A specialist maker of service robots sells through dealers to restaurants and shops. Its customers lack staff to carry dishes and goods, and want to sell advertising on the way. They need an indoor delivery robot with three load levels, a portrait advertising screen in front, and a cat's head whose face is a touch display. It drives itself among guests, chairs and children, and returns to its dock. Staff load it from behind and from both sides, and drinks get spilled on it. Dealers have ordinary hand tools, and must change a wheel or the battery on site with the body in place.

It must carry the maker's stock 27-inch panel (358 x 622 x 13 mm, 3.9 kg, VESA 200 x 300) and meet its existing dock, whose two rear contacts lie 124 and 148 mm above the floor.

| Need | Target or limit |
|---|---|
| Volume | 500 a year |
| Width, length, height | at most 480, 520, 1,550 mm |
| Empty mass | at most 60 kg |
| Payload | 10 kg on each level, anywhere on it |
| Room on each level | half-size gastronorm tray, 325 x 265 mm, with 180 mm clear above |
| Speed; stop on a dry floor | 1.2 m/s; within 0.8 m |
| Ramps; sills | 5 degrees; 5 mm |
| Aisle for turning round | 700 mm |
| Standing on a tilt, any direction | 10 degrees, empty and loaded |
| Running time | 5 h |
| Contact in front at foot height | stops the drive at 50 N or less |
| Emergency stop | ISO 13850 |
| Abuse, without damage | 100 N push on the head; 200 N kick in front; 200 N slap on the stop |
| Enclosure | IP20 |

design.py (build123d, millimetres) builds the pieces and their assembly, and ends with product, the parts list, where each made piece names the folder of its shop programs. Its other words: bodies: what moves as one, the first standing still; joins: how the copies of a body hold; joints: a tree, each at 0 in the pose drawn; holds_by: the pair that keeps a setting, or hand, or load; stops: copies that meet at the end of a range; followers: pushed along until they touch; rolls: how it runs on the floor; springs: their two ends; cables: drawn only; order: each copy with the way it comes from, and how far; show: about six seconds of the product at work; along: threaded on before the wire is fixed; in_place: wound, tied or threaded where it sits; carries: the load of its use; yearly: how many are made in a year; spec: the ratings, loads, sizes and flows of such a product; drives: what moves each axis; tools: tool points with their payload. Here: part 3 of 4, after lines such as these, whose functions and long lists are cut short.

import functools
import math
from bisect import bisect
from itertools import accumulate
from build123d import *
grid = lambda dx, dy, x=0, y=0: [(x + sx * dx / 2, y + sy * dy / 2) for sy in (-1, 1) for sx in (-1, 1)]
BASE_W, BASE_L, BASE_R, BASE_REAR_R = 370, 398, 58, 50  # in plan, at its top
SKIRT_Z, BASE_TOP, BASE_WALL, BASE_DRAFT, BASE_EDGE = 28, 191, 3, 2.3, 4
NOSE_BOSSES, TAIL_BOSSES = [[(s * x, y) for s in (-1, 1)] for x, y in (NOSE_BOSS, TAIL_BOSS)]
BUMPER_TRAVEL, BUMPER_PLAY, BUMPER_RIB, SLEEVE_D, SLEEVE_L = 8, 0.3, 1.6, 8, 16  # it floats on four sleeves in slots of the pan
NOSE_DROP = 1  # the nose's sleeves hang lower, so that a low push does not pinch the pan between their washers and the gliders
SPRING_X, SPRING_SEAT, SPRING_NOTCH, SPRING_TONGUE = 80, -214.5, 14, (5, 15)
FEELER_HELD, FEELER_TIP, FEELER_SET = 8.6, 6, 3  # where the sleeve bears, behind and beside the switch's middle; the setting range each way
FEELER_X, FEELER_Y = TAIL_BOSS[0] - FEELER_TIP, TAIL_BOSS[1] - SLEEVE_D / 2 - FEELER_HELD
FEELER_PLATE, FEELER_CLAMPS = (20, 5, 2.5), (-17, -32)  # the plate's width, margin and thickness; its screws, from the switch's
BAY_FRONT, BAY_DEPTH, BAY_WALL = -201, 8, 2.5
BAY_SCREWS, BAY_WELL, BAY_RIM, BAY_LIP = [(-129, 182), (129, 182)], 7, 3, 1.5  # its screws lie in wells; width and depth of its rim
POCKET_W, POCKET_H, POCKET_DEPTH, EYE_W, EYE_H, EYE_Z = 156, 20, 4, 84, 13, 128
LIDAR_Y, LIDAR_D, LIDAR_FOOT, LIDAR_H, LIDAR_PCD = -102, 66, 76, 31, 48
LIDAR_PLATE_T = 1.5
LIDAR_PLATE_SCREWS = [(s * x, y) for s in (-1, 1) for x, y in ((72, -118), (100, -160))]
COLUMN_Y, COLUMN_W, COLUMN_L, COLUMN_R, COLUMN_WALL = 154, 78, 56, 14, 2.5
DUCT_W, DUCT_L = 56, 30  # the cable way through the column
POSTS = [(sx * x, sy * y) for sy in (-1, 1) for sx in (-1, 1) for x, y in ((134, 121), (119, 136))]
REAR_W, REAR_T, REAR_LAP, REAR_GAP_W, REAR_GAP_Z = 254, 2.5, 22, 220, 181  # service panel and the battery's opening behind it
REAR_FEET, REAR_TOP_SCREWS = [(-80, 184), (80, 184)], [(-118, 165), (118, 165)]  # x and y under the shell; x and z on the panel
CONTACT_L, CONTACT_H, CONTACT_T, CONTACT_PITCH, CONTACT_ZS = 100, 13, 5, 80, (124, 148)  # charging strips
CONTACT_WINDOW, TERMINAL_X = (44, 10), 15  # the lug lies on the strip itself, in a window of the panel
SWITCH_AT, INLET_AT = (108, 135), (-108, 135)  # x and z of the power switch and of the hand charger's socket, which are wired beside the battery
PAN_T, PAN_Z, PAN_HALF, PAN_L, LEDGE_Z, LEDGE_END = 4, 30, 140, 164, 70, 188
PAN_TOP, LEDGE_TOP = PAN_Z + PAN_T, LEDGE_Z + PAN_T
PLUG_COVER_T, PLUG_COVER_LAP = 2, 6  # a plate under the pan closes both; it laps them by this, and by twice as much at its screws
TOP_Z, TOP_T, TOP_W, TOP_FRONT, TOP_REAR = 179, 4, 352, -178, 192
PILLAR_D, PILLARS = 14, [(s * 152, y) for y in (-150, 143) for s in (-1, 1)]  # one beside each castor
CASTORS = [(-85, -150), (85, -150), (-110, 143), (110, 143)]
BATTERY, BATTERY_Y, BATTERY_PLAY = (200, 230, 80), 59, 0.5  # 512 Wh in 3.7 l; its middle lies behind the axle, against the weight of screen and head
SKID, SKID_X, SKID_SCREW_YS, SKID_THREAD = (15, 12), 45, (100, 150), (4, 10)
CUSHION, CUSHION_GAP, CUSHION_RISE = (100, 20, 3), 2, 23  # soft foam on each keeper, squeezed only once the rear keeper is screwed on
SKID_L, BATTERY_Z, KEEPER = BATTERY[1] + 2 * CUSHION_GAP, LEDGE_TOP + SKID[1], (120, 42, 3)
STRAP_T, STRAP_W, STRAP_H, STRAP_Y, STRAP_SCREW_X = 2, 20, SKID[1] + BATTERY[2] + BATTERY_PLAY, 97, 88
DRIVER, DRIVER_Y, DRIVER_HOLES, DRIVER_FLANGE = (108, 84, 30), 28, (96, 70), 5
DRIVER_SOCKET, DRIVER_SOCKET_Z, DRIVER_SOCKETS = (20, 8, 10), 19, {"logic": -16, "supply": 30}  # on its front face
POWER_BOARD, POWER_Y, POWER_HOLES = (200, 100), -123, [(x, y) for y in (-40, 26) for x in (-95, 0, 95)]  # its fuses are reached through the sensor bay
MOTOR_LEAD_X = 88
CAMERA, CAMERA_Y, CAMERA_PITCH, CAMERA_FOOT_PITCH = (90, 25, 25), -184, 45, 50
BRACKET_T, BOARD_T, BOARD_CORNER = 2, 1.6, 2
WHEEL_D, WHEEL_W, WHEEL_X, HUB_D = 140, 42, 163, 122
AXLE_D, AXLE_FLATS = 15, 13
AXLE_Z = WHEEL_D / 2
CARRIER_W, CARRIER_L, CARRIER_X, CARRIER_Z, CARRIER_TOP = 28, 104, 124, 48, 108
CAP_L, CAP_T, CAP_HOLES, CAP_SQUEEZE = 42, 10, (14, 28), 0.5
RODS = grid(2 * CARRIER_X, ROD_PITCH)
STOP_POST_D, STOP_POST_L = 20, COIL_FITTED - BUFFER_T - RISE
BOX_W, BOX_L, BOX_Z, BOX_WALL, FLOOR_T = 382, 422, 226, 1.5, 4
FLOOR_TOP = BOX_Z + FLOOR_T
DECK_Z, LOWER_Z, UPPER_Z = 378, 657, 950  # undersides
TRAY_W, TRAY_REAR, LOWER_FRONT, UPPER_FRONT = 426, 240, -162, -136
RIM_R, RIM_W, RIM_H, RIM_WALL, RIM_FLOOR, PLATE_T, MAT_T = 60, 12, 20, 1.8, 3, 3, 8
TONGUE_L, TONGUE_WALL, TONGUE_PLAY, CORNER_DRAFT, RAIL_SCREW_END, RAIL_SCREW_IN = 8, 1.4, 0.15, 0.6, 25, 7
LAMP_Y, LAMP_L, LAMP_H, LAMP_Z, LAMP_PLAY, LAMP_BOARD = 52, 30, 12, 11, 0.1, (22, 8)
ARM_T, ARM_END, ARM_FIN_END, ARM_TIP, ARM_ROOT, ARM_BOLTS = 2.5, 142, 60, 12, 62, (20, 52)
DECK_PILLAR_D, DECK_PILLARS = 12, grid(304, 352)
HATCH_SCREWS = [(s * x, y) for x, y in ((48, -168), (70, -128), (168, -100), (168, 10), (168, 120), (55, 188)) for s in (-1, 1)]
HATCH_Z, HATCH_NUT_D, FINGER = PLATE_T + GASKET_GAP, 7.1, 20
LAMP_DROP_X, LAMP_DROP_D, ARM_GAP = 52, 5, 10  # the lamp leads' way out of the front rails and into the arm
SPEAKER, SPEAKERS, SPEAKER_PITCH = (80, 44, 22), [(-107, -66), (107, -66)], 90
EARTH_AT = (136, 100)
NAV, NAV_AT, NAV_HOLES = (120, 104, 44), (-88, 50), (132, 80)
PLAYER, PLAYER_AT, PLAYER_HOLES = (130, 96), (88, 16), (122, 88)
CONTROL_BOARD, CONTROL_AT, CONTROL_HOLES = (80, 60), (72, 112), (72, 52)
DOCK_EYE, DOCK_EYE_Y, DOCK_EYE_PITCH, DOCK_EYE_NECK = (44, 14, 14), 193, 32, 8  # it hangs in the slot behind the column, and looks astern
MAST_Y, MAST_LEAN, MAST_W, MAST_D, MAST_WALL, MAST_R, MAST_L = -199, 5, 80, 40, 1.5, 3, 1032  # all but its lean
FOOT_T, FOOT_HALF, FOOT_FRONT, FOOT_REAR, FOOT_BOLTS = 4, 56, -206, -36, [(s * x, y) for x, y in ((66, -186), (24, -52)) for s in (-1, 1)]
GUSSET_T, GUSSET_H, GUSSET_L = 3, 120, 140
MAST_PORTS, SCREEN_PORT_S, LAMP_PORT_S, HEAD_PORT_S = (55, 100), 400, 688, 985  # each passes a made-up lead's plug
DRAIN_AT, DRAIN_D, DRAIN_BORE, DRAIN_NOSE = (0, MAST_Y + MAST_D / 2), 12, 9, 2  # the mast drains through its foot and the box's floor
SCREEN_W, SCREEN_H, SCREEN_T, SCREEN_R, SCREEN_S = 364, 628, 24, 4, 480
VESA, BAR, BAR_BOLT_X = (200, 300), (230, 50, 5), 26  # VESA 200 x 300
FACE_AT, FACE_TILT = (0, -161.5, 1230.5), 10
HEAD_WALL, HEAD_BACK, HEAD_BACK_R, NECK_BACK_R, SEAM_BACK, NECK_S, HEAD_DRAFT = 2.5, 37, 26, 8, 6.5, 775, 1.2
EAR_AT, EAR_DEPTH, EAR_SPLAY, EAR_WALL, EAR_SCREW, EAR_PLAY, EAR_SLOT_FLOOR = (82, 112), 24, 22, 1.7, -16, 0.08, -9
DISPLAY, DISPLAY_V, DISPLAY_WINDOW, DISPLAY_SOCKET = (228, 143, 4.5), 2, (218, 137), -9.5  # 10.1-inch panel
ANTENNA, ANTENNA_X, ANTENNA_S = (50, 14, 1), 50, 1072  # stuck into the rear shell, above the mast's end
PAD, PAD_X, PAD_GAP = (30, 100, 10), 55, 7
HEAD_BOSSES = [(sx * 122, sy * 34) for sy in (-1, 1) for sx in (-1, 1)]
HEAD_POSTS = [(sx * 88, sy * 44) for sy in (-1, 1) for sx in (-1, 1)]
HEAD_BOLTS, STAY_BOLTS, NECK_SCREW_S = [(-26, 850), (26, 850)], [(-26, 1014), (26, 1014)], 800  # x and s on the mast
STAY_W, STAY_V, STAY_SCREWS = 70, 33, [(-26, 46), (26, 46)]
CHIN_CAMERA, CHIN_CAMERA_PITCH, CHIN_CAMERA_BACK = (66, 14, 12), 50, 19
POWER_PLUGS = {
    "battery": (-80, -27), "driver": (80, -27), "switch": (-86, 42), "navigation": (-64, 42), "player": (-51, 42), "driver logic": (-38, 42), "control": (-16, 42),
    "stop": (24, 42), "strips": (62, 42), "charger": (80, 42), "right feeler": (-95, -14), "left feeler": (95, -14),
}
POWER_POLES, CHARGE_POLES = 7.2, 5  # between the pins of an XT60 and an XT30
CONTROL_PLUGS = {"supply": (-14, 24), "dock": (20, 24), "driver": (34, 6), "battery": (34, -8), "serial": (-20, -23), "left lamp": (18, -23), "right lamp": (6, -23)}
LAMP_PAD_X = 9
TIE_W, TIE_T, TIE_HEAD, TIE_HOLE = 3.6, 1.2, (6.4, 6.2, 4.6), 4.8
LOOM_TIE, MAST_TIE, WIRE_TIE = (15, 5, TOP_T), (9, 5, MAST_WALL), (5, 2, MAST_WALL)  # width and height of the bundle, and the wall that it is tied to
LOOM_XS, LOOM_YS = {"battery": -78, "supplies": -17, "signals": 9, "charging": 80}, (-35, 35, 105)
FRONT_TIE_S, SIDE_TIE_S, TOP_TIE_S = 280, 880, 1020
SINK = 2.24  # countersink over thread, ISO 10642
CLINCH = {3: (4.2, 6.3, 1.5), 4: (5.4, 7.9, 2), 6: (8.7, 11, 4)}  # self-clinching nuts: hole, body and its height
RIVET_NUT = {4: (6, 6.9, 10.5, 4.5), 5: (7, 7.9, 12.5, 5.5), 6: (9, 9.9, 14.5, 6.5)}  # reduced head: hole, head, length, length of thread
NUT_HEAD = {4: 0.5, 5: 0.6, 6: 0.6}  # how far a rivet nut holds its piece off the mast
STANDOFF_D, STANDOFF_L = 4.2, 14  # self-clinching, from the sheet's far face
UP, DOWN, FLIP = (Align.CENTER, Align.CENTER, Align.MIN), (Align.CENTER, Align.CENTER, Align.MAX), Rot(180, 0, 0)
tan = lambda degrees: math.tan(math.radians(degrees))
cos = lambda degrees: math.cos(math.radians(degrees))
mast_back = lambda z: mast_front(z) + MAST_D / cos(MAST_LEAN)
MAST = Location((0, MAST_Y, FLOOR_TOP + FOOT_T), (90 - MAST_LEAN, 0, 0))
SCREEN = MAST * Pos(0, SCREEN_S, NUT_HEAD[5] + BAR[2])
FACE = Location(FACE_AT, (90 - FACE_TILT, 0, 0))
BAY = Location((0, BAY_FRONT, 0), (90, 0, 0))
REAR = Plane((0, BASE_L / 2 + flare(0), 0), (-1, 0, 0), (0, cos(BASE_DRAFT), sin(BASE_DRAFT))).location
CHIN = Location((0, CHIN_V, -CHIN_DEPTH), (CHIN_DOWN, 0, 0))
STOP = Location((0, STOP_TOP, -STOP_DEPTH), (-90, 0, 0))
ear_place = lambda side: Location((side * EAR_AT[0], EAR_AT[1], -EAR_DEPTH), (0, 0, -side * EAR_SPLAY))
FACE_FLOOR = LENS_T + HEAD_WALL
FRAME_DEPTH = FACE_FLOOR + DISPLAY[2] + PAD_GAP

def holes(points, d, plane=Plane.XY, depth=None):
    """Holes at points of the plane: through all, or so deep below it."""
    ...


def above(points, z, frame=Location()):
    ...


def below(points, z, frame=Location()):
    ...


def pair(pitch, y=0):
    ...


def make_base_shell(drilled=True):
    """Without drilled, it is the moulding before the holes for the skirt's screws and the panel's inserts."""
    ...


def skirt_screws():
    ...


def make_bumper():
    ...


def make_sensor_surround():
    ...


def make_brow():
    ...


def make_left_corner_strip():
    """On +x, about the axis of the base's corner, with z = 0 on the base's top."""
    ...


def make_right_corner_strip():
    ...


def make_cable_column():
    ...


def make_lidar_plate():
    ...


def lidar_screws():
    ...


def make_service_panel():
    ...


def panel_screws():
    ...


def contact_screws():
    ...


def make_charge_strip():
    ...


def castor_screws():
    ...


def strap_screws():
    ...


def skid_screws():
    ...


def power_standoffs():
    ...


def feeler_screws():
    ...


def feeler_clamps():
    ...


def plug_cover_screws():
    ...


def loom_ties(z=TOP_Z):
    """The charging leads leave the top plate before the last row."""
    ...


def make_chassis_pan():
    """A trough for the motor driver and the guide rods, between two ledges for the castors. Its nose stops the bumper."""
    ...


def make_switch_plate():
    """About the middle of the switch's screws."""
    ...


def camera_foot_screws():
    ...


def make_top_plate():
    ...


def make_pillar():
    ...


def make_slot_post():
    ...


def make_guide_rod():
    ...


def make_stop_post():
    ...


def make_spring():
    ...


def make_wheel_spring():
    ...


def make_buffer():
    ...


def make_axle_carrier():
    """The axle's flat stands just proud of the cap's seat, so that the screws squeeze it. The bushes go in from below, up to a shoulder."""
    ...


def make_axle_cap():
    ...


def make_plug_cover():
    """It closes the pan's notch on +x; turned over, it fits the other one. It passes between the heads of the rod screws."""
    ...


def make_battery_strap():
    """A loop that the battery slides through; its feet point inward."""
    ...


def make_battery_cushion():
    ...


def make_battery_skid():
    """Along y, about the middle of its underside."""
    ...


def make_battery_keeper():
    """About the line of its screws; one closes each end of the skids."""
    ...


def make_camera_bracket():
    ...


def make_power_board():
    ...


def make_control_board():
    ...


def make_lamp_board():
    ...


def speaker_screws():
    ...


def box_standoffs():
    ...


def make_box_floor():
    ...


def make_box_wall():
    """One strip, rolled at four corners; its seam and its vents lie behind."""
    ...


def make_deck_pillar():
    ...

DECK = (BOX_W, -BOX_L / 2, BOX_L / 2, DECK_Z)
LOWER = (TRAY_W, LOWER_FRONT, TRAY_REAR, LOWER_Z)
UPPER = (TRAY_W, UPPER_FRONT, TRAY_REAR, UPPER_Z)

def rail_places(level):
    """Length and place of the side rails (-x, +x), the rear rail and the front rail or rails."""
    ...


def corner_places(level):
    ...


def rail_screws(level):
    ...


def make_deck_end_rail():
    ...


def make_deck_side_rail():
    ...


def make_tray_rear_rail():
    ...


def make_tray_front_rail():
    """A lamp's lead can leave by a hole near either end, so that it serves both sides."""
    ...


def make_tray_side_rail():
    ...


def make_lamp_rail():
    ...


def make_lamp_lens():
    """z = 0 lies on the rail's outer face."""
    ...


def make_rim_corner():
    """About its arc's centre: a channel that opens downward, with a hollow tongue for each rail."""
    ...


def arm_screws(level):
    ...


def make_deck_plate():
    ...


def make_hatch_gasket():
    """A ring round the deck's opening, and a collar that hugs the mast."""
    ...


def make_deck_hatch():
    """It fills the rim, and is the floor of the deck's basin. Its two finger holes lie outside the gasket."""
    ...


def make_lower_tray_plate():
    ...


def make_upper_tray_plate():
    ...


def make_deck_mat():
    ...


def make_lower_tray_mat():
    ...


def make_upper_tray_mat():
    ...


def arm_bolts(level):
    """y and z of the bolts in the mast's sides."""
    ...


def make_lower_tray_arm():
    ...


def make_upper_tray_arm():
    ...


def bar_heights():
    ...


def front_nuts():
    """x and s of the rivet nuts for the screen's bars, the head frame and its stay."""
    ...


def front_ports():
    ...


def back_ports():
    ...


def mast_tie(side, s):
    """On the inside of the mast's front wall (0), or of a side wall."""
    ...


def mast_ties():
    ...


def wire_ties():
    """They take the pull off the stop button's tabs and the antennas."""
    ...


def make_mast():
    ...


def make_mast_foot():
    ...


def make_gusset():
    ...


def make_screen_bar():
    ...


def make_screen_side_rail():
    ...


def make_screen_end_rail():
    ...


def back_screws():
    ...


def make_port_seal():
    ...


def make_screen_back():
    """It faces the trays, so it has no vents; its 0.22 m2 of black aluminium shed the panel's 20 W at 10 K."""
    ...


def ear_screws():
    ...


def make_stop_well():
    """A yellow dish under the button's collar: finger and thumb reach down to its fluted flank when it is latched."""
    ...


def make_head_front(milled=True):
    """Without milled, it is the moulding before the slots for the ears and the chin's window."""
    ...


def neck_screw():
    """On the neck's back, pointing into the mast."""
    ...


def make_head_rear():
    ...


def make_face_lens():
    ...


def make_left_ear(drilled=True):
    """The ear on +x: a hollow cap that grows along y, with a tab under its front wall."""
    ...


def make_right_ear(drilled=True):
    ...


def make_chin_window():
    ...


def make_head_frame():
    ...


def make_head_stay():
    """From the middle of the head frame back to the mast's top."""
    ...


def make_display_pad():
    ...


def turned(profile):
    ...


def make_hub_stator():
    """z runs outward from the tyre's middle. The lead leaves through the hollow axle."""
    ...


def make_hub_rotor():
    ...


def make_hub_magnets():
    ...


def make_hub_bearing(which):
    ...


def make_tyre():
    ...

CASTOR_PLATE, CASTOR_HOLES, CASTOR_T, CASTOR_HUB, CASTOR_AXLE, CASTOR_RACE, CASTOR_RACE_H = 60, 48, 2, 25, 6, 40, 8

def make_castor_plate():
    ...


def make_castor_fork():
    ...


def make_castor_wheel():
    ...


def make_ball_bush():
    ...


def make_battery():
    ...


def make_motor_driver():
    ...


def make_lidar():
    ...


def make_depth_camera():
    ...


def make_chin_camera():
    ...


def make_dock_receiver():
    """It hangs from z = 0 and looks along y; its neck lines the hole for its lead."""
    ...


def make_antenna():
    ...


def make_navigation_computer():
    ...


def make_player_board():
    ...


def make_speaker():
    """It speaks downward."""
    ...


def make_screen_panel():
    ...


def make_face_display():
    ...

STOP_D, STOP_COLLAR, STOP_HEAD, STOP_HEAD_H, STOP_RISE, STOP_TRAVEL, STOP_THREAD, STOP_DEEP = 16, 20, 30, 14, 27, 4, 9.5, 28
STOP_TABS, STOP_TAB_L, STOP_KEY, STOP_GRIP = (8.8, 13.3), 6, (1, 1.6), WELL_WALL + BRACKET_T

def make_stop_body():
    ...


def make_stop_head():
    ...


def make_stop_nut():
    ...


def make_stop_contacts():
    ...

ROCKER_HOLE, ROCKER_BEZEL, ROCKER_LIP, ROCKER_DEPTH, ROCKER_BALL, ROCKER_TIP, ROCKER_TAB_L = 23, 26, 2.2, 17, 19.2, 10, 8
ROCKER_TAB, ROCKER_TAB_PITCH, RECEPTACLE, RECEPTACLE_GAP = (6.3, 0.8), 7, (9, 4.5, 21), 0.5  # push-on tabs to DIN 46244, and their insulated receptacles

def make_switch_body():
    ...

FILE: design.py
@functools.cache
def make_receptacle():
    """Its mouth lies at z = 0; its sprung curls stand closer than the tab is thick."""
    with BuildPart() as receptacle:
        with BuildSketch():
            RectangleRounded(*RECEPTACLE[:2], 1.5)
        extrude(amount=-RECEPTACLE[2])
        Box(ROCKER_TAB[0], ROCKER_TAB[1] - 0.08, ROCKER_TAB_L, align=DOWN, mode=Mode.SUBTRACT)
    return receptacle.part


def make_switch_rocker():
    r = ROCKER_BALL / 2
    with BuildPart() as rocker:
        with Locations(Rot(ROCKER_TIP, 0, 0)):
            Sphere(r)
            with Locations((0, 0, -r / 2)):
                Box(2 * r, 2 * r, r, align=DOWN, mode=Mode.SUBTRACT)
            for side, align in ((1, Align.MIN), (-1, Align.MAX)):
                with Locations(Location((0, 0, ROCKER_LIP - 0.2), (side * ROCKER_TIP, 0, 0))):
                    Box(3 * r, 3 * r, 2 * r, align=(Align.CENTER, align, Align.MIN), mode=Mode.SUBTRACT)
    return rocker.part


INLET_D, INLET_FLANGE, INLET_FRONT, INLET_BACK, INLET_PINS, INLET_CUP = 16, 19, 11.5, 7.5, 7.6, 4.5  # GX16


def make_charger_socket():
    """z = 0 lies on the panel's back."""
    r, bore, flange = INLET_D / 2, 6.6, INLET_FLANGE / 2
    shell = turned([(0, -INLET_BACK), (r, -INLET_BACK), (r, -2.5), (flange, -2.5), (flange, 0), (r, 0), (r, INLET_FRONT), (bore, INLET_FRONT), (bore, 1), (0, 1)])
    with BuildPart() as socket:
        add(shell)
        with Locations(*above(pair(INLET_PINS), -INLET_BACK - INLET_CUP)):
            Cylinder(1, INLET_CUP + INLET_BACK + INLET_FRONT - 2, align=UP)
    return socket.part


def make_charger_socket_nut():
    with BuildPart() as nut:
        with BuildSketch():
            RegularPolygon(9, 6, major_radius=False)
            Circle(INLET_D / 2, mode=Mode.SUBTRACT)
        extrude(amount=2)
    return nut.part


# A subminiature lever switch, about the middle of its screws, with its lever toward y: it trips at 9.1, bears 8.3 and lets go by 9.9
FEELER, FEELER_FOOT, FEELER_PITCH, FEELER_TABS, FEELER_TAB_L = (19.8, 10.2, 6.4), -2.9, 9.5, (-8, 0.8, 8), 6.4
FEELER_HINGE, FEELER_LEVER, FEELER_LIFT = (-8.6, 7.6, 3.2), (16, 0.3, 3.6), 12.5  # free, the lever stands at this angle


def lever_angle():
    """As the sleeve holds it."""
    along, out = FEELER_TIP - FEELER_HINGE[0], FEELER_HELD + SLEEVE_D / 2 - FEELER_HINGE[1]
    return math.degrees(math.atan2(out, along) - math.asin((SLEEVE_D + FEELER_LEVER[1]) / 2 / math.hypot(along, out)))


@functools.cache
def make_bumper_switch():
    with BuildPart() as case:
        with Locations((0, FEELER_FOOT)):
            Box(*FEELER, align=(Align.CENTER, Align.MIN, Align.MIN))
        holes(pair(FEELER_PITCH), 2.35)
        with Locations(FEELER_HINGE):
            Cylinder(0.65, FEELER_LEVER[2] + 0.2, mode=Mode.SUBTRACT)
        with Locations(*[(x, FEELER_FOOT, FEELER[2] / 2) for x in FEELER_TABS]):
            Box(0.5, FEELER_TAB_L, 3.2, align=(Align.CENTER, Align.MAX, Align.CENTER))
    return case.part


@functools.cache
def make_bumper_switch_lever():
    with BuildPart() as lever:
        with Locations(Location(FEELER_HINGE, (0, 0, lever_angle()))):
            Cylinder(0.6, FEELER_LEVER[2])
            Box(*FEELER_LEVER, align=(Align.MIN, Align.CENTER, Align.CENTER))
    return lever.part


LEAD_BUSH = (3, LAMP_DROP_D - 0.1, PLATE_T + RIM_FLOOR)  # bore, outside and length; it lines a lamp lead's hole through plate and rail
GROMMET = (30, 24, 37, 2.2)  # hole, bore, flange and its thickness
GROMMET_SKIN, LAMP_LEAD_D, LAMP_LEAD_X = 0.8, 2, 4  # the lamps' port lies under a tray: its grommet is closed, and grips the two leads
COUPLING, COUPLING_X, COUPLING_Y = (8, 26, 6), 9, -42  # the lamps' plugs, in the upper tray's arm
LUG_T, LUG_L, LOCK_T, INSERT_D = 0.8, 16, 0.9, 4
WASHERS = {"Washer": (4.3, 9, LUG_T), "Lock washer": (4.1, 7.6, LOCK_T), "Bumper washer": (4.3, 15, 1.25)}  # bore, outside, thickness


@functools.cache
def make_grommet(hole, bore, flange, t):
    neck, way, rim, low = hole / 2, bore / 2, flange / 2, -MAST_WALL
    return turned([(way, low - t, 0.2 * t), (rim, low - t, 0.4 * t), (rim, low, 0.4 * t), (neck, low), (neck, 0), (rim, 0, 0.4 * t), (rim, t, 0.4 * t), (way, t, 0.2 * t)])


def make_lamp_grommet():
    ring, (hole, *_, t) = make_grommet(*GROMMET), GROMMET
    with BuildPart() as grommet:
        add(ring)
        with Locations((0, 0, t)):
            Cylinder(hole / 2, GROMMET_SKIN, align=DOWN)
        holes(pair(2 * LAMP_LEAD_X), LAMP_LEAD_D)
    return grommet.part


@functools.cache
def make_tie(width, height, wall):
    """Drawn round a flat bundle under z = 0 and the wall over it, with its head beyond the wall."""
    with BuildPart() as tie:
        with BuildSketch(Plane.XZ):
            with Locations((0, (wall - height) / 2)):
                RectangleRounded(width + 2 * TIE_T, height + wall + 2 * TIE_T, TIE_T)
                Rectangle(width, height + wall, mode=Mode.SUBTRACT)
        extrude(amount=TIE_W / 2, both=True)
        with Locations(((width + TIE_T) / 2, 0, wall)):
            Box(*TIE_HEAD, align=UP)
    return tie.part


@functools.cache
def make_lamp_coupling():
    """Plug and receptacle, mated; it hangs from z = 0."""
    w, l, h = COUPLING
    with BuildPart() as coupling:
        Box(w, l, h, align=DOWN)
        with Locations((0, 0, -h)):  # latch
            Box(w / 2, l / 2, 1.5, align=DOWN)
    return coupling.part


@functools.cache
def make_ring(bore, outside, length):
    """A washer, a sleeve or a standoff."""
    return turned([(bore / 2, 0), (outside / 2, 0), (outside / 2, length), (bore / 2, length)])


@functools.cache
def make_insert():
    return turned([(1.5, 0), (INSERT_D / 2, 0), (INSERT_D / 2, -BASE_WALL), (1.5, -BASE_WALL)])


@functools.cache
def make_clinch_nut(d):
    shank, body, height = CLINCH[d]
    return turned([(d / 2, -0.9), (shank / 2, -0.9), (shank / 2, 0), (body / 2, 0), (body / 2, height), (d / 2, height)])


@functools.cache
def make_rivet_nut(d):
    hole, head, length, threaded = RIVET_NUT[d]
    top, end, neck = NUT_HEAD[d], NUT_HEAD[d] - length, 0.4 * hole
    # Swollen to its hole, but without the collar that setting folds up behind the wall
    return turned([(d / 2, end), (hole / 2 - 0.4, end), (hole / 2, end + 0.4), (hole / 2, 0), (head / 2, 0), (head / 2, top), (neck, top), (neck, end + threaded), (d / 2, end + threaded)])


@functools.cache
def make_lug(d):
    with BuildPart() as lug:
        with BuildSketch():
            Circle(d + 0.25)
            Rectangle(8, 3.4, align=(Align.MIN, Align.CENTER))
            Circle(d / 2 + 0.15, mode=Mode.SUBTRACT)
        extrude(amount=LUG_T)
        with BuildSketch(Plane.YZ.offset(7)):  # crimp barrel
            with Locations((0, 2.3)):
                Circle(2.2)
                Circle(1.5, mode=Mode.SUBTRACT)
        extrude(amount=LUG_L - 7)
    return lug.part

@functools.cache
def make_screw(standard):
    """A screw by its standard and size, such as "ISO7380 M4x8"; the shank points to -z."""
    kind, size = standard.split()
    d, length = map(float, size.lstrip("M").split("x"))
    r = d / 2
    tip = [(0, -length), (0.2 * r, -length), (r, 0.8 * d - length)] if kind == "TAPPING" else [(0, -length), (0.77 * r, -length), (r, 0.12 * d - length)]
    rim, cap = {6: 5.25}.get(d, 0.95 * d), {2: 1.9}.get(d, 0.75 * d + 0.5)
    head, top = {"ISO7380": ([(r, 0), (rim, 0), (rim, 0.08 * d), (0.72 * rim, 0.38 * d), (0.38 * d, 0.55 * d)], 0.55 * d),
                 "ISO4762": ([(r, 0), (cap, 0), (cap, d, 0.1 * d)], d),
                 "ISO4026": ([(r, 0)], 0),
                 "ISO10642": ([(r, r - SINK * r), (SINK * r, 0)], 0),
                 "TAPPING": ([(r, 0), (0.95 * d, 0), (0.95 * d, 0.48 * d), (0.62 * d, 0.83 * d)], 0.83 * d)}[kind]
    blank = turned(tip + head + [(0, top)])
    with BuildPart() as screw:
        add(blank)
        with BuildSketch(Plane.XY.offset(top)):
            if kind == "TAPPING":
                Rectangle(d, 0.2 * d)
                Rectangle(0.2 * d, d)
            else:
                RegularPolygon(0.31 * d, 6, major_radius=False)
        extrude(amount=-0.35 * d, mode=Mode.SUBTRACT)
    return screw.part


# ---- Places

SCREWS = {  # the machine screws have a threadlocking patch, except the terminal screws; the cap screws are tightened to 3 N m
    "Castor screw": "ISO7380 M6x10", "Cap screw": "ISO4762 M5x20", "Chassis screw": "ISO7380 M6x16", "Unit screw": "ISO7380 M3x6", "Board screw": "ISO7380 M3x6",
    "Skid screw": "ISO7380 M4x10", "Strap screw": "ISO7380 M4x10", "Keeper screw": "ISO7380 M4x10", "Driver screw": "ISO7380 M3x8", "Receiver screw": "ISO7380 M3x8",
    "Rod screw": "ISO7380 M6x16", "Switch plate screw": "ISO7380 M4x8", "Switch screw": "ISO4762 M2x8", "Terminal screw": "ISO7380 M4x6", "Hatch screw": "ISO10642 M4x8",
    "Camera screw": "ISO7380 M3x6", "Bracket screw": "ISO7380 M4x8", "Skirt screw": "ISO7380 M3x8", "Bumper screw": "TAPPING 3.5x25", "Lidar screw": "ISO7380 M3x6",
    "Cover screw": "ISO7380 M3x16", "Bay screw": "ISO7380 M3x6", "Contact screw": "ISO7380 M4x8", "Panel screw": "ISO7380 M3x6", "Post screw": "ISO7380 M6x12",
    "Foot screw": "ISO7380 M6x16", "Foot bolt": "ISO7380 M4x8", "Pillar screw": "ISO7380 M4x12", "Deck screw": "ISO10642 M4x10", "Rail screw": "ISO10642 M3x8",
    "Tray screw": "ISO10642 M4x8", "Arm bolt": "ISO7380 M6x20", "Bar screw": "ISO10642 M5x20", "Back screw": "ISO7380 M3x6", "VESA screw": "ISO7380 M4x12",
    "Head bolt": "ISO7380 M5x16", "Stay screw": "ISO7380 M4x6", "Frame screw": "TAPPING 3.5x9.5", "Ear screw": "TAPPING 2.9x9.5", "Head screw": "ISO7380 M4x8", "Neck screw": "ISO7380 M4x16",
    "Plug cover screw": "ISO7380 M3x6",
}
SIDES = (-1, 1)  # the robot's right, then its left
LEVELS, TRAYS = (DECK, LOWER, UPPER), (LOWER, UPPER)
TOP_TOP, FOOT_TOP = TOP_Z + TOP_T, FLOOR_TOP + FOOT_T
POWER_Z, BOARDS_Z = LEDGE_Z + STANDOFF_L, BOX_Z + STANDOFF_L
KEEPERS = [Plane((0, BATTERY_Y + s * SKID_L / 2, LEDGE_TOP + SKID[1] / 2), (-s, 0, 0), (0, s, 0)).location for s in SIDES]
EARTH = Location((*EARTH_AT, FLOOR_TOP), (0, 0, -90))  # its seat is masked from the paint
CAMERA_AT = Location((0, CAMERA_Y + CAMERA[1], EYE_Z), (90, 0, 0))
CHIN_CAMERA_AT = FACE * CHIN * Pos(0, 0, -CHIN_CAMERA_BACK)
STOP_AT = FACE * STOP * Pos(0, 0, -STOP_RISE)
SWITCH, INLET = REAR * Pos(*SWITCH_AT, REAR_T), REAR * Pos(*INLET_AT)
HUBS = [Location((s * WHEEL_X, 0, AXLE_Z), (0, s * 90, 0)) for s in SIDES]
PLUG_COVERS = [Location((0, 0, PAN_Z), (0, 180, 0)), Location((0, 0, PAN_Z - PLUG_COVER_T))]
CASTOR_PLACES = [Location((x, y, LEDGE_Z), (0, 0, -90)) for x, y in CASTORS]
LUGS = [REAR * Location((TERMINAL_X, z, REAR_T), (0, 180, 0)) for z in CONTACT_ZS]
RECEPTACLES = [SWITCH * Pos(0, s * ROCKER_TAB_PITCH / 2, -ROCKER_DEPTH - RECEPTACLE_GAP) for s in SIDES]
SLEEVES = below(TAIL_BOSSES, LEDGE_Z - BUMPER_PLAY) + below(NOSE_BOSSES, LEDGE_Z - BUMPER_PLAY - NOSE_DROP)
FEELER_Z = LEDGE_TOP + FEELER_PLATE[2]
FEELERS = [Location((-FEELER_X, FEELER_Y, FEELER_Z + FEELER[2]), (0, 180, 0)), Location((FEELER_X, FEELER_Y, FEELER_Z))]
ANTENNAS = above(pair(2 * ANTENNA_X, ANTENNA_S), HEAD_WALL - SEAM_BACK - HEAD_BACK * cos(FACE_TILT - MAST_LEAN), MAST)
LAMPS = [at * Location((0, 0, LAMP_Z), (90, 0, 0)) for _, at in rail_places(UPPER)[:2]]


def screw(name):
    return make_screw(SCREWS[name])


def washer(name):
    return make_ring(*WASHERS[name])


def rails(level, first, last):
    return [at for _, at in rail_places(level)[first:last]]


def unit_screws():
    return above(grid(*NAV_HOLES, *NAV_AT), FLOOR_TOP + 2) + above(speaker_screws(), FLOOR_TOP + 3) + above([EARTH_AT], FLOOR_TOP + LUG_T)


def standoffs():
    return above(power_standoffs(), LEDGE_Z) + above(box_standoffs(), BOX_Z)


def chassis_screws():
    return below(PILLARS, LEDGE_Z) + above(PILLARS, TOP_TOP)


def rod_screws():
    """Under the guide rods, over them, and over the stop posts."""
    return below(RODS, PAN_Z) + above(RODS + pair(2 * CARRIER_X), TOP_TOP)


def clinch_nuts():
    """The M4 nuts, by the sheet that they are pressed into."""
    return {
        "Battery strap-1": above(strap_screws(), LEDGE_TOP + STRAP_T), "Camera bracket-1": below(camera_foot_screws(), TOP_Z - BRACKET_T),
        "Lower tray arm-1": below(arm_screws(LOWER), LOWER_Z - ARM_T), "Upper tray arm-1": below(arm_screws(UPPER), UPPER_Z - ARM_T),
        "Head frame-1": above(HEAD_POSTS, -FRAME_DEPTH, FACE), "Head stay-1": below(STAY_SCREWS, -FRAME_DEPTH - 2 * BRACKET_T, FACE),
    }


def on_mast_sides(out):
    return [Location((s * (MAST_W / 2 + out), y, z), (0, s * 90, 0)) for s in SIDES for level in TRAYS for y, z in arm_bolts(level)]


if __name__ == "__main__":
    assembly = Compound(children=[
        Pos(0, 0, 0) * make_chassis_pan(),  # Chassis pan-1
        *[at * make_clinch_nut(6) for at in above(castor_screws(), LEDGE_TOP)],  # Castor nut
        *[at * make_clinch_nut(4) for places in clinch_nuts().values() for at in places],  # Clinch nut
        *[at * make_castor_plate() for at in CASTOR_PLACES],  # Castor plate
        *[at * make_castor_fork() for at in CASTOR_PLACES],  # Castor fork
        *[at * make_castor_wheel() for at in CASTOR_PLACES],  # Castor wheel
        *[at * screw("Castor screw") for at in below(castor_screws(), LEDGE_Z - CASTOR_T)],  # Castor screw
        *[at * make_hub_stator() for at in HUBS],  # Hub motor stator
        *[at * make_hub_rotor() for at in HUBS],  # Hub motor rotor
        *[at * make_hub_magnets() for at in HUBS],  # Hub motor magnets
        *[at * make_hub_bearing("inner") for at in HUBS],  # Hub motor inner bearing
        *[at * make_hub_bearing("outer") for at in HUBS],  # Hub motor outer bearing
        *[at * make_tyre() for at in HUBS],  # Tyre
        *[at * make_axle_carrier() for at in above(pair(2 * CARRIER_X), 0)],  # Axle carrier
        *[at * make_axle_cap() for at in below(pair(2 * CARRIER_X), AXLE_Z - AXLE_FLATS / 2)],  # Axle cap
        *[at * screw("Cap screw") for s in SIDES for at in below(grid(*CAP_HOLES, s * CARRIER_X), AXLE_Z - AXLE_FLATS / 2 - CAP_T)],  # Cap screw
        *[at * make_plug_cover() for at in PLUG_COVERS],  # Plug cover
        *[at * screw("Plug cover screw") for at in below(plug_cover_screws(), PAN_Z - PLUG_COVER_T)],  # Plug cover screw
        *[at * make_ball_bush() for at in above(sorted(RODS), CARRIER_Z)],  # Linear ball bush
        *[at * make_guide_rod() for at in above(RODS, PAN_TOP)],  # Guide rod
        *[at * make_wheel_spring() for at in above(RODS, CARRIER_TOP)],  # Wheel spring
        *[at * make_stop_post() for at in above(pair(2 * CARRIER_X), TOP_Z - STOP_POST_L)],  # Stop post
        *[at * screw("Rod screw") for at in rod_screws()],  # Rod screw
        *[at * make_buffer() for at in above(RODS, PAN_TOP) + above(pair(2 * CARRIER_X), CARRIER_TOP)],  # Buffer
        *[at * make_pillar() for at in above(PILLARS, LEDGE_TOP)],  # Pillar
        Pos(0, 0, TOP_Z) * make_top_plate(),  # Top plate-1
        *[at * make_tie(*LOOM_TIE) for at in loom_ties()],  # Loom tie
        *[at * make_slot_post() for at in above(POSTS, TOP_TOP)],  # Slot post
        *[at * screw("Chassis screw") for at in chassis_screws()],  # Chassis screw
        *[at * make_battery_skid() for at in above(pair(2 * SKID_X, BATTERY_Y), LEDGE_TOP)],  # Battery skid
        *[at * screw("Skid screw") for at in below(skid_screws(), LEDGE_Z)],  # Skid screw
        *[at * make_battery_keeper() for at in KEEPERS],  # Battery keeper
        *[at * screw("Keeper screw") for keeper in KEEPERS for at in above(pair(2 * SKID_X), KEEPER[2], keeper)],  # Keeper screw
        Pos(0, BATTERY_Y, BATTERY_Z) * make_battery(),  # Battery-1
        Pos(0, STRAP_Y, LEDGE_TOP) * make_battery_strap(),  # Battery strap-1
        *[at * screw("Strap screw") for at in below(strap_screws(), LEDGE_Z)],  # Strap screw
        *[at * Pos(0, CUSHION_RISE, -CUSHION[2]) * make_battery_cushion() for at in KEEPERS],  # Battery cushion
        Pos(0, DRIVER_Y, PAN_TOP) * make_motor_driver(),  # Motor driver-1
        *[at * screw("Driver screw") for at in below(grid(*DRIVER_HOLES, 0, DRIVER_Y), PAN_Z)],  # Driver screw
        Pos(0, POWER_Y, POWER_Z) * make_power_board(),  # Power board-1
        *[at * make_ring(3, STANDOFF_D, STANDOFF_L) for at in standoffs()],  # Standoff
        *[at * screw("Board screw") for at in [at * Pos(0, 0, STANDOFF_L + BOARD_T) for at in standoffs()]],  # Board screw
        *[at * screw("Unit screw") for at in unit_screws()],  # Unit screw
        Pos(0, 0, 0) * make_camera_bracket(),  # Camera bracket-1
        CAMERA_AT * make_depth_camera(),  # Depth camera-1
        *[at * screw("Camera screw") for at in below(pair(CAMERA_PITCH), -BRACKET_T, CAMERA_AT) + below(pair(CHIN_CAMERA_PITCH), -BRACKET_T, CHIN_CAMERA_AT)],  # Camera screw
        *[at * screw("Bracket screw") for at in above(camera_foot_screws(), TOP_TOP)],  # Bracket screw
        Pos(0, 0, 0) * make_base_shell(),  # Base shell-1
        *[at * screw("Skirt screw") for at in skirt_screws()],  # Skirt screw
        Pos(0, 0, 0) * make_bumper(),  # Bumper-1
        *[at * Pos(0, 0, -SLEEVE_L) * make_ring(4.3, SLEEVE_D, SLEEVE_L) for at in SLEEVES],  # Bumper sleeve
        *[at * washer("Bumper washer") for at in SLEEVES],  # Bumper washer
        *[at * Pos(0, 0, WASHERS["Bumper washer"][2]) * screw("Bumper screw") for at in SLEEVES],  # Bumper screw
        *[Location((x, y, LEDGE_Z + PAN_T / 2), (-90, 0, 0)) * make_spring() for x, y in pair(2 * SPRING_X, SPRING_SEAT)],  # Spring
        *[at * make_bumper_switch() for at in FEELERS],  # Bumper switch
        *[at * make_bumper_switch_lever() for at in FEELERS],  # Bumper switch lever
        *[at * screw("Switch screw") for at in above(feeler_screws(), FEELER_Z + FEELER[2])],  # Switch screw
        *[at * make_switch_plate() for at in above(pair(2 * FEELER_X, FEELER_Y), LEDGE_TOP)],  # Switch plate
        *[at * screw("Switch plate screw") for at in below(feeler_clamps(), LEDGE_Z - WASHERS["Washer"][2])],  # Switch plate screw
        Pos(BASE_R - BASE_W / 2, BASE_R - BASE_L / 2, BASE_TOP) * make_right_corner_strip(),  # Right corner strip-1
        Pos(BASE_W / 2 - BASE_R, BASE_R - BASE_L / 2, BASE_TOP) * make_left_corner_strip(),  # Left corner strip-1
        Pos(0, 0, 0) * make_lidar_plate(),  # Lidar plate-1
        *[at * make_clinch_nut(3) for at in below(BAY_SCREWS, -BAY_DEPTH - BAY_WALL - LIDAR_PLATE_T, BAY)],  # Bay nut
        Pos(0, LIDAR_Y, BASE_TOP + LIDAR_PLATE_T) * make_lidar(),  # Lidar-1
        *[at * screw("Lidar screw") for at in below(lidar_screws(), BASE_TOP)],  # Lidar screw
        *[at * screw("Cover screw") for at in above(LIDAR_PLATE_SCREWS, BASE_TOP + LIDAR_PLATE_T)],  # Cover screw
        BAY * make_sensor_surround(),  # Sensor surround-1
        *[at * screw("Bay screw") for at in above(BAY_SCREWS, -BAY_DEPTH, BAY)],  # Bay screw
        BAY * make_brow(),  # Brow-1
        Pos(0, 0, 0) * make_service_panel(),  # Service panel-1
        *[REAR * Pos(0, z, REAR_T) * make_charge_strip() for z in CONTACT_ZS],  # Charge strip
        *[at * make_lug(4) for at in LUGS],  # Ring terminal
        *[at * Pos(0, 0, LUG_T) * washer("Lock washer") for at in LUGS],  # Lock washer
        *[at * Pos(0, 0, LUG_T + LOCK_T) * screw("Terminal screw") for at in LUGS],  # Terminal screw
        *[at * washer("Washer") for at in below(contact_screws(), 0, REAR) + below(feeler_clamps(), LEDGE_Z)],  # Washer
        *[at * screw("Contact screw") for at in below(contact_screws(), -LUG_T, REAR)],  # Contact screw
        INLET * make_charger_socket(),  # Charger socket-1
        INLET * Pos(0, 0, REAR_T) * make_charger_socket_nut(),  # Charger socket nut-1
        SWITCH * make_switch_body(),  # Power switch-1
        SWITCH * make_switch_rocker(),  # Power switch rocker-1
        *[at * make_receptacle() for at in RECEPTACLES],  # Push-on terminal
        *[at * make_insert() for at in above(REAR_TOP_SCREWS, 0, REAR)],  # Panel insert
        *[at * screw("Panel screw") for at in above(panel_screws(), REAR_T, REAR)],  # Panel screw
        Pos(0, COLUMN_Y, BASE_TOP) * make_cable_column(),  # Cable column-1
        Pos(0, 0, BOX_Z) * make_box_floor(),  # Box floor-1
        Pos(0, 0, BOX_Z) * make_box_wall(),  # Box wall-1
        *[at * make_deck_pillar() for at in above(DECK_PILLARS, FLOOR_TOP)],  # Deck pillar
        *[at * screw("Pillar screw") for at in below(DECK_PILLARS, BOX_Z)],  # Pillar screw
        Pos(0, DOCK_EYE_Y, BOX_Z) * make_dock_receiver(),  # Dock receiver-1
        *[at * screw("Receiver screw") for at in above(pair(DOCK_EYE_PITCH, DOCK_EYE_Y), FLOOR_TOP)],  # Receiver screw
        *[at * screw("Post screw") for at in below(POSTS, TOP_Z) + above(POSTS[4:], FLOOR_TOP)],  # Post screw
        Pos(*NAV_AT, FLOOR_TOP) * make_navigation_computer(),  # Navigation computer-1
        Pos(*PLAYER_AT, BOARDS_Z) * make_player_board(),  # Media player-1
        Pos(*CONTROL_AT, BOARDS_Z) * make_control_board(),  # Control board-1
        *[at * make_speaker() for at in above(SPEAKERS, FLOOR_TOP)],  # Speaker
        EARTH * make_lug(3),  # Earth terminal-1
        Pos(0, 0, FLOOR_TOP) * make_mast_foot(),  # Mast foot-1
        MAST * make_mast(),  # Mast-1
        *[Pos(x, MAST_Y, FOOT_TOP) * Plane.YZ.location * make_gusset() for x in (-MAST_W / 2 - GUSSET_T, MAST_W / 2)],  # Gusset
        *[at * make_rivet_nut(6) for at in on_mast_sides(0)],  # Arm nut
        *[at * make_rivet_nut(5) for at in above(front_nuts(), 0, MAST)],  # Mast nut
        MAST * Pos(0, NECK_SCREW_S, -MAST_D) * FLIP * make_rivet_nut(4),  # Neck nut-1
        *[at * make_grommet(*GROMMET) for at in below(back_ports(), -MAST_D, MAST) + above(front_ports(), 0, MAST)],  # Grommet
        MAST * Pos(0, LAMP_PORT_S, -MAST_D) * FLIP * make_lamp_grommet(),  # Lamp grommet-1
        *[MAST * at * make_tie(*MAST_TIE) for at in mast_ties()],  # Mast tie
        *[MAST * at * make_tie(*WIRE_TIE) for at in wire_ties()],  # Wire tie
        Pos(*DRAIN_AT, BOX_Z - DRAIN_NOSE) * make_ring(DRAIN_BORE, DRAIN_D - 0.1, DRAIN_NOSE + FLOOR_T + FOOT_T),  # Drain sleeve-1
        *[at * screw("Foot screw") for at in above(POSTS[:4], FOOT_TOP)],  # Foot screw
        *[at * screw("Foot bolt") for at in below(FOOT_BOLTS, BOX_Z)],  # Foot bolt
        Pos(0, 0, DECK_Z) * make_deck_plate(),  # Deck plate-1
        *[at * make_ring(4, HATCH_NUT_D, HATCH_Z) for at in above(HATCH_SCREWS, DECK_Z)],  # Hatch nut
        Pos(0, 0, DECK_Z + PLATE_T) * make_hatch_gasket(),  # Hatch gasket-1
        Pos(0, 0, DECK_Z + HATCH_Z) * make_deck_hatch(),  # Deck hatch-1
        *[at * screw("Hatch screw") for at in above(HATCH_SCREWS, DECK_Z + HATCH_Z + PLATE_T)],  # Hatch screw
        Pos(0, 0, LOWER_Z) * make_lower_tray_plate(),  # Lower tray plate-1
        Pos(0, 0, UPPER_Z) * make_upper_tray_plate(),  # Upper tray plate-1
        Pos(0, 0, DECK_Z + HATCH_Z + PLATE_T) * make_deck_mat(),  # Deck mat-1
        Pos(0, 0, LOWER_Z + PLATE_T) * make_lower_tray_mat(),  # Lower tray mat-1
        Pos(0, 0, UPPER_Z + PLATE_T) * make_upper_tray_mat(),  # Upper tray mat-1
        *[at * make_deck_side_rail() for at in rails(DECK, 0, 2)],  # Deck side rail
        *[at * make_deck_end_rail() for at in rails(DECK, 2, 4)],  # Deck end rail
        *[at * make_tray_side_rail() for at in rails(LOWER, 0, 2)],  # Tray side rail
        *[at * make_lamp_rail() for at in rails(UPPER, 0, 2)],  # Lamp rail
        *[at * make_tray_rear_rail() for level in TRAYS for at in rails(level, 2, 3)],  # Tray rear rail
        *[at * make_tray_front_rail() for level in TRAYS for at in rails(level, 3, 5)],  # Tray front rail
        *[at * make_rim_corner() for level in LEVELS for at in corner_places(level)],  # Rim corner
        *[at * screw("Rail screw") for level in LEVELS for at in below(rail_screws(level), level[3])],  # Rail screw
        *[at * screw("Deck screw") for at in above(DECK_PILLARS, DECK_Z + PLATE_T)],  # Deck screw
        *[at * make_lamp_lens() for at in LAMPS],  # Lamp lens
        *[at * Pos(0, 0, RIM_WALL - RIM_W) * make_lamp_board() for at in LAMPS],  # Lamp board
        Pos(0, 0, LOWER_Z) * make_lower_tray_arm(),  # Lower tray arm-1
        Pos(0, 0, UPPER_Z) * make_upper_tray_arm(),  # Upper tray arm-1
        *[at * make_lamp_coupling() for at in above(pair(2 * COUPLING_X, COUPLING_Y), UPPER_Z - ARM_T)],  # Lamp coupling
        *[at * make_ring(*LEAD_BUSH) for at in above(pair(2 * LAMP_DROP_X, UPPER_FRONT + RAIL_SCREW_IN), UPPER_Z)],  # Lead bush
        *[at * screw("Tray screw") for level in TRAYS for at in above(arm_screws(level), level[3] + PLATE_T)],  # Tray screw
        *[at * screw("Arm bolt") for at in on_mast_sides(NUT_HEAD[6] + ARM_T)],  # Arm bolt
        *[MAST * Pos(0, v, NUT_HEAD[5]) * make_screen_bar() for v in bar_heights()],  # Screen bar
        *[at * screw("Bar screw") for at in above(front_nuts()[:4], NUT_HEAD[5] + BAR[2], MAST)],  # Bar screw
        SCREEN * make_screen_panel(),  # Advertising panel-1
        *[SCREEN * Location((s * SCREEN_W / 2, 0, 0), (0, 0, s * 90)) * make_screen_side_rail() for s in SIDES],  # Screen side rail
        *[SCREEN * Location((0, s * SCREEN_H / 2, 0), (0, 0, 90 + s * 90)) * make_screen_end_rail() for s in SIDES],  # Screen end rail
        SCREEN * make_screen_back(),  # Screen back-1
        MAST * Pos(0, SCREEN_PORT_S) * make_port_seal(),  # Port seal-1
        *[at * screw("Back screw") for at in below(back_screws(), 0, SCREEN)],  # Back screw
        *[at * screw("VESA screw") for at in below(grid(*VESA), -BAR[2], SCREEN)],  # VESA screw
        FACE * make_head_frame(),  # Head frame-1
        FACE * make_head_stay(),  # Head stay-1
        *[at * screw("Stay screw") for at in above(STAY_SCREWS, -FRAME_DEPTH, FACE)],  # Stay screw
        *[at * screw("Head bolt") for at in above(HEAD_BOLTS + STAY_BOLTS, NUT_HEAD[5] + BRACKET_T, MAST)],  # Head bolt
        CHIN_CAMERA_AT * make_chin_camera(),  # Chin camera-1
        FACE * STOP * make_stop_well(),  # Stop well-1
        STOP_AT * make_stop_body(),  # Stop button body-1
        STOP_AT * make_stop_head(),  # Stop button head-1
        STOP_AT * make_stop_nut(),  # Stop button nut-1
        STOP_AT * make_stop_contacts(),  # Stop button contacts-1
        FACE * make_head_front(),  # Head front-1
        FACE * make_face_lens(),  # Face lens-1
        FACE * CHIN * make_chin_window(),  # Chin window-1
        FACE * Pos(0, DISPLAY_V, -FACE_FLOOR) * make_face_display(),  # Face display-1
        *[at * make_display_pad() for at in above(pair(2 * PAD_X, DISPLAY_V), -FRAME_DEPTH, FACE)],  # Display pad
        FACE * ear_place(-1) * make_right_ear(),  # Right ear-1
        FACE * ear_place(1) * make_left_ear(),  # Left ear-1
        *[at * screw("Ear screw") for at in [FACE * at * Pos(0, 0, -EAR_WALL) * FLIP for at in ear_screws()]],  # Ear screw
        *[at * screw("Frame screw") for at in below(HEAD_BOSSES, -FRAME_DEPTH - BRACKET_T, FACE)],  # Frame screw
        FACE * make_head_rear(),  # Head rear-1
        *[at * make_antenna() for at in ANTENNAS],  # Antenna
        *[at * screw("Head screw") for at in below(HEAD_POSTS, -FRAME_DEPTH - BRACKET_T - HEAD_WALL, FACE)],  # Head screw
        FACE * neck_screw() * screw("Neck screw"),  # Neck screw-1
    ])


# ---- Cables. One of several cores is drawn as one strand, and its keyed plugs are left off

LOOM_Z, DUCT_Z = TOP_Z - LOOM_TIE[1] / 2, TOP_Z - 7.5  # the loom is tied up clear of the battery and its strap, and dips under the column's collar
RISER_YS, DROP_Y = (COLUMN_Y - 7, COLUMN_Y + 8), -68  # two rows rise through the column; the driver's leads pass between power board and battery
LOOP_YS, TIE_RUN = (75, 150), 12  # the service loops lie beside the battery; a lead runs straight so far to each side of a tie


def spot(frame, x=0, y=0, z=0):
    return (frame * Pos(x, y, z)).position


def listed(vector):
    return [round(c, 3) for c in vector]


def lead(d, corners, colour="black", bends={}, moving=None):
    """A cable from corner to corner, bent to 3.5 diameters or as bends says. Its first straight lies on the moving body, if there is one."""
    corners = [Vector(c) for c in corners]
    ways = [(b - a).normalized() for a, b in zip(corners, corners[1:])]
    through = [(corners[0], ways[0])]
    for k, (corner, a, b) in enumerate(zip(corners[1:], ways, ways[1:]), 1):
        back = max(bends.get(k, 3.5 * d) * tan(a.get_angle(b) / 2), d)
        through += [(corner - a * back, a), (corner + b * back, b)]
    through.append((corners[-1], ways[-1]))
    return {"d": d, "finish": colour + " rubber", "through": [[moving if moving and k < 2 else "frame", listed(p), listed(way)] for k, (p, way) in enumerate(through)]}


def power_plug(name, z=POWER_Z + BOARD_T, dx=0):
    return (POWER_PLUGS[name][0] + dx, POWER_Y + POWER_PLUGS[name][1], z)


def control_plug(name, z=BOARDS_Z + BOARD_T):
    return (CONTROL_AT[0] + CONTROL_PLUGS[name][0], CONTROL_AT[1] + CONTROL_PLUGS[name][1], z)


def nav_socket(k, end, out=0, z=FLOOR_TOP + 22):
    """The k-th from the inner end of the front (-1) or rear (1) row."""
    return (NAV_AT[0] + 45 - 18 * k, NAV_AT[1] + end * (NAV[1] / 2 + 2 + out), z)


def player_socket(k, end, z=BOARDS_Z + BOARD_T + 9):
    return (PLAYER_AT[0] - 44 + 22 * k, PLAYER_AT[1] + end * (PLAYER[1] / 2 - 7), z)

def down_to_the_driver(socket, dx, high):
    x, z = DRIVER_SOCKETS[socket] + dx, PAN_TOP + DRIVER_SOCKET_Z
    return [(x, DROP_Y, high), (x, DROP_Y, z), (x, DRIVER_Y - DRIVER[1] / 2 - DRIVER_SOCKET[1], z)]


def stop_tab(side, row, out=0):
    return spot(STOP_AT, side * STOP_TABS[0] / 2, row * STOP_TABS[1] / 2, -STOP_DEEP - STOP_TAB_L - out)


def into_the_mast(port, x, rise):
    """In at the lower (0) or upper (1) port in the mast's back, so far off its middle, and upward."""
    s, depth = MAST_PORTS[port] + rise, (-13, -26)[port] + rise / 2
    return [spot(MAST, x, s, -MAST_D - 40), spot(MAST, x, s, depth), spot(MAST, x, s + 90, depth)]


def tied(side, s, across, out):
    """Through a tie in the mast: so far off its middle (rearward, on a side wall) and off the wall."""
    return [spot(MAST * mast_tie(side, s), across * (side or 1), k * TIE_RUN, -out) for k in SIDES]


def up_the_mast(port, x, rise, lane, across, out):
    """From a port, up a lane at that x between the arms' bolts, to the tie on that side."""
    *entry, last = into_the_mast(port, x, rise)
    _, s, depth = spot(MAST.inverse(), *last)
    return [*entry, last, spot(MAST, lane, s + 80, depth), spot(MAST, lane, SIDE_TIE_S - 140, depth), *tied(1 if lane > 0 else -1, SIDE_TIE_S, across, out)]


def in_the_loom(bundle, across, rows=len(LOOM_YS)):
    """Rearward through so many ties of a bundle under the top plate."""
    return [(LOOM_XS[bundle] + across, y, LOOM_Z) for y in (LOOM_YS[0] - TIE_RUN, LOOM_YS[rows - 1] + TIE_RUN / 2)]


def to_the_box(bundle, across, row, top, riser=None, lift=0):
    """Along the loom, and up through the column in its front (0) or rear (1) row; thin wires lie in two layers, and fan out to their risers."""
    (x, first, _), (_, last, _) = in_the_loom(bundle, across)
    run = [(x, first, LOOM_Z + lift), (x, last, LOOM_Z + lift), (x, COLUMN_Y - DUCT_L + 2, DUCT_Z + lift)]
    return run + [(riser or x, RISER_YS[row], z) for z in (DUCT_Z + lift, top)]


def off_the_board(plug, high=LOOM_Z, dx=0):
    return [power_plug(plug, dx=dx), power_plug(plug, high, dx)]


def to_the_panel(bundle, across, x, z):
    """Along the loom, and through a loop that lies on the pan at that x: slack for laying the service panel down."""
    (near, far), low = LOOP_YS, LEDGE_TOP + 1.5
    return [*in_the_loom(bundle, across, 2), (x, near, LOOM_Z), (x, near, low), (x, far, low), (x, far, z)]


def panel_leads(s, colour):
    """One pole of the strips, of the hand charger's socket and of the power switch."""
    k, dx, x = SIDES.index(s), -s * CHARGE_POLES / 2, -INLET_AT[0]
    corner, lug = spot(REAR, -x - 1.5 * (1 + s), CONTACT_ZS[k], -5.5), [spot(LUGS[k], LUG_L + along, 0, z) for along, z in ((24, REAR_T + 5.5), (6, 2.3), (-4, 2.3))]
    pin, tab = spot(INLET, -s * INLET_PINS / 2, 0, -INLET_BACK - INLET_CUP), spot(RECEPTACLES[k], z=-RECEPTACLE[2])
    return [lead(2.6, [*off_the_board("strips", dx=dx), *to_the_panel("charging", 1.7 * s - 4, corner.X, corner.Z), corner, *lug], colour),
            lead(2.6, [*off_the_board("charger", dx=dx), *to_the_panel("charging", 1.7 * s + 4, x + 1.5 + 4.5 * s, pin.Z), pin], colour),
            lead(2, [*off_the_board("switch", dx=2 * s), *to_the_panel("battery", 1.1 * s - 5.3, 1.5 * s - SWITCH_AT[0], tab.Z), tab], "red")]


def motor_lead(side, body):
    """A free crank from the axle to the driver's side, where a hand plugs it in through the pan."""
    x, y, z = side * MOTOR_LEAD_X, DRIVER_Y + 12, PAN_TOP + DRIVER_SOCKET_Z
    return lead(5, [(side * (CARRIER_X - CARRIER_W / 2 - 1), 0, AXLE_Z), (x, 0, AXLE_Z), (x, y, z), (side * (DRIVER[0] / 2 - 8), y, z)], moving=body)


def feeler_leads(side, at, plug):
    """From the common and the normally open tab."""
    ends, x = [(spot(at, x, FEELER_FOOT - FEELER_TAB_L, FEELER[2] / 2), k) for k, x in zip(SIDES, FEELER_TABS)], side * (POWER_BOARD[0] / 2 + 8)
    return [lead(1.2, [*off_the_board(plug, 104 + 2 * k, -side * k), (x, (y := p.Y - 7 - k), 104 + 2 * k), (x, y, p.Z), (p.X, y, p.Z), p], "white") for p, k in ends]


def lamp_leads(side, plug, high):
    """One up the mast to the coupling in the tray's arm; one, which stays with the tray, from there through the rails to the lamp."""
    x, z, rail, middle = side * COUPLING_X, UPPER_Z - ARM_T - COUPLING[2] / 2, UPPER_Z + 12.5, RIM_W / 2
    edge, drop, front, gap = side * (TRAY_W / 2 - middle), side * LAMP_DROP_X, UPPER_FRONT + RAIL_SCREW_IN, mast_back(UPPER_Z) + ARM_GAP / 2
    near, far = (COUPLING_Y + s * COUPLING[1] / 2 for s in SIDES)
    up = [spot(MAST, side * LAMP_LEAD_X, s, depth) for s, depth in ((SCREEN_PORT_S - 30, -22), (LAMP_PORT_S, -22), (LAMP_PORT_S, -MAST_D - 14))]
    mast = [*into_the_mast(1, side * 2, 7), *tied(0, FRONT_TIE_S, side * 3.5, 2.5), *up, (x, near - 14, z), (x, near, z)]
    arm = [(x, far, z), (x, far + 14, z), (side * 32, far + 14, z - 2), (side * 32, gap, z), (drop, gap, z), (drop, front, z - 2)]
    rails = [(drop, front, rail), (side * MAST_W, UPPER_FRONT + middle, rail), (edge, UPPER_FRONT + middle, rail), (edge, LAMP_Y - 25, rail)]
    pad = (side * (TRAY_W / 2 - RIM_W + RIM_WALL + BOARD_T + 1), LAMP_Y - LAMP_PAD_X, UPPER_Z + LAMP_Z)
    return [lead(LAMP_LEAD_D, [control_plug(plug), control_plug(plug, high), *mast], "grey"), lead(LAMP_LEAD_D, [*arm, *rails, pad], "grey", {len(arm) + 2: RIM_R - middle})]
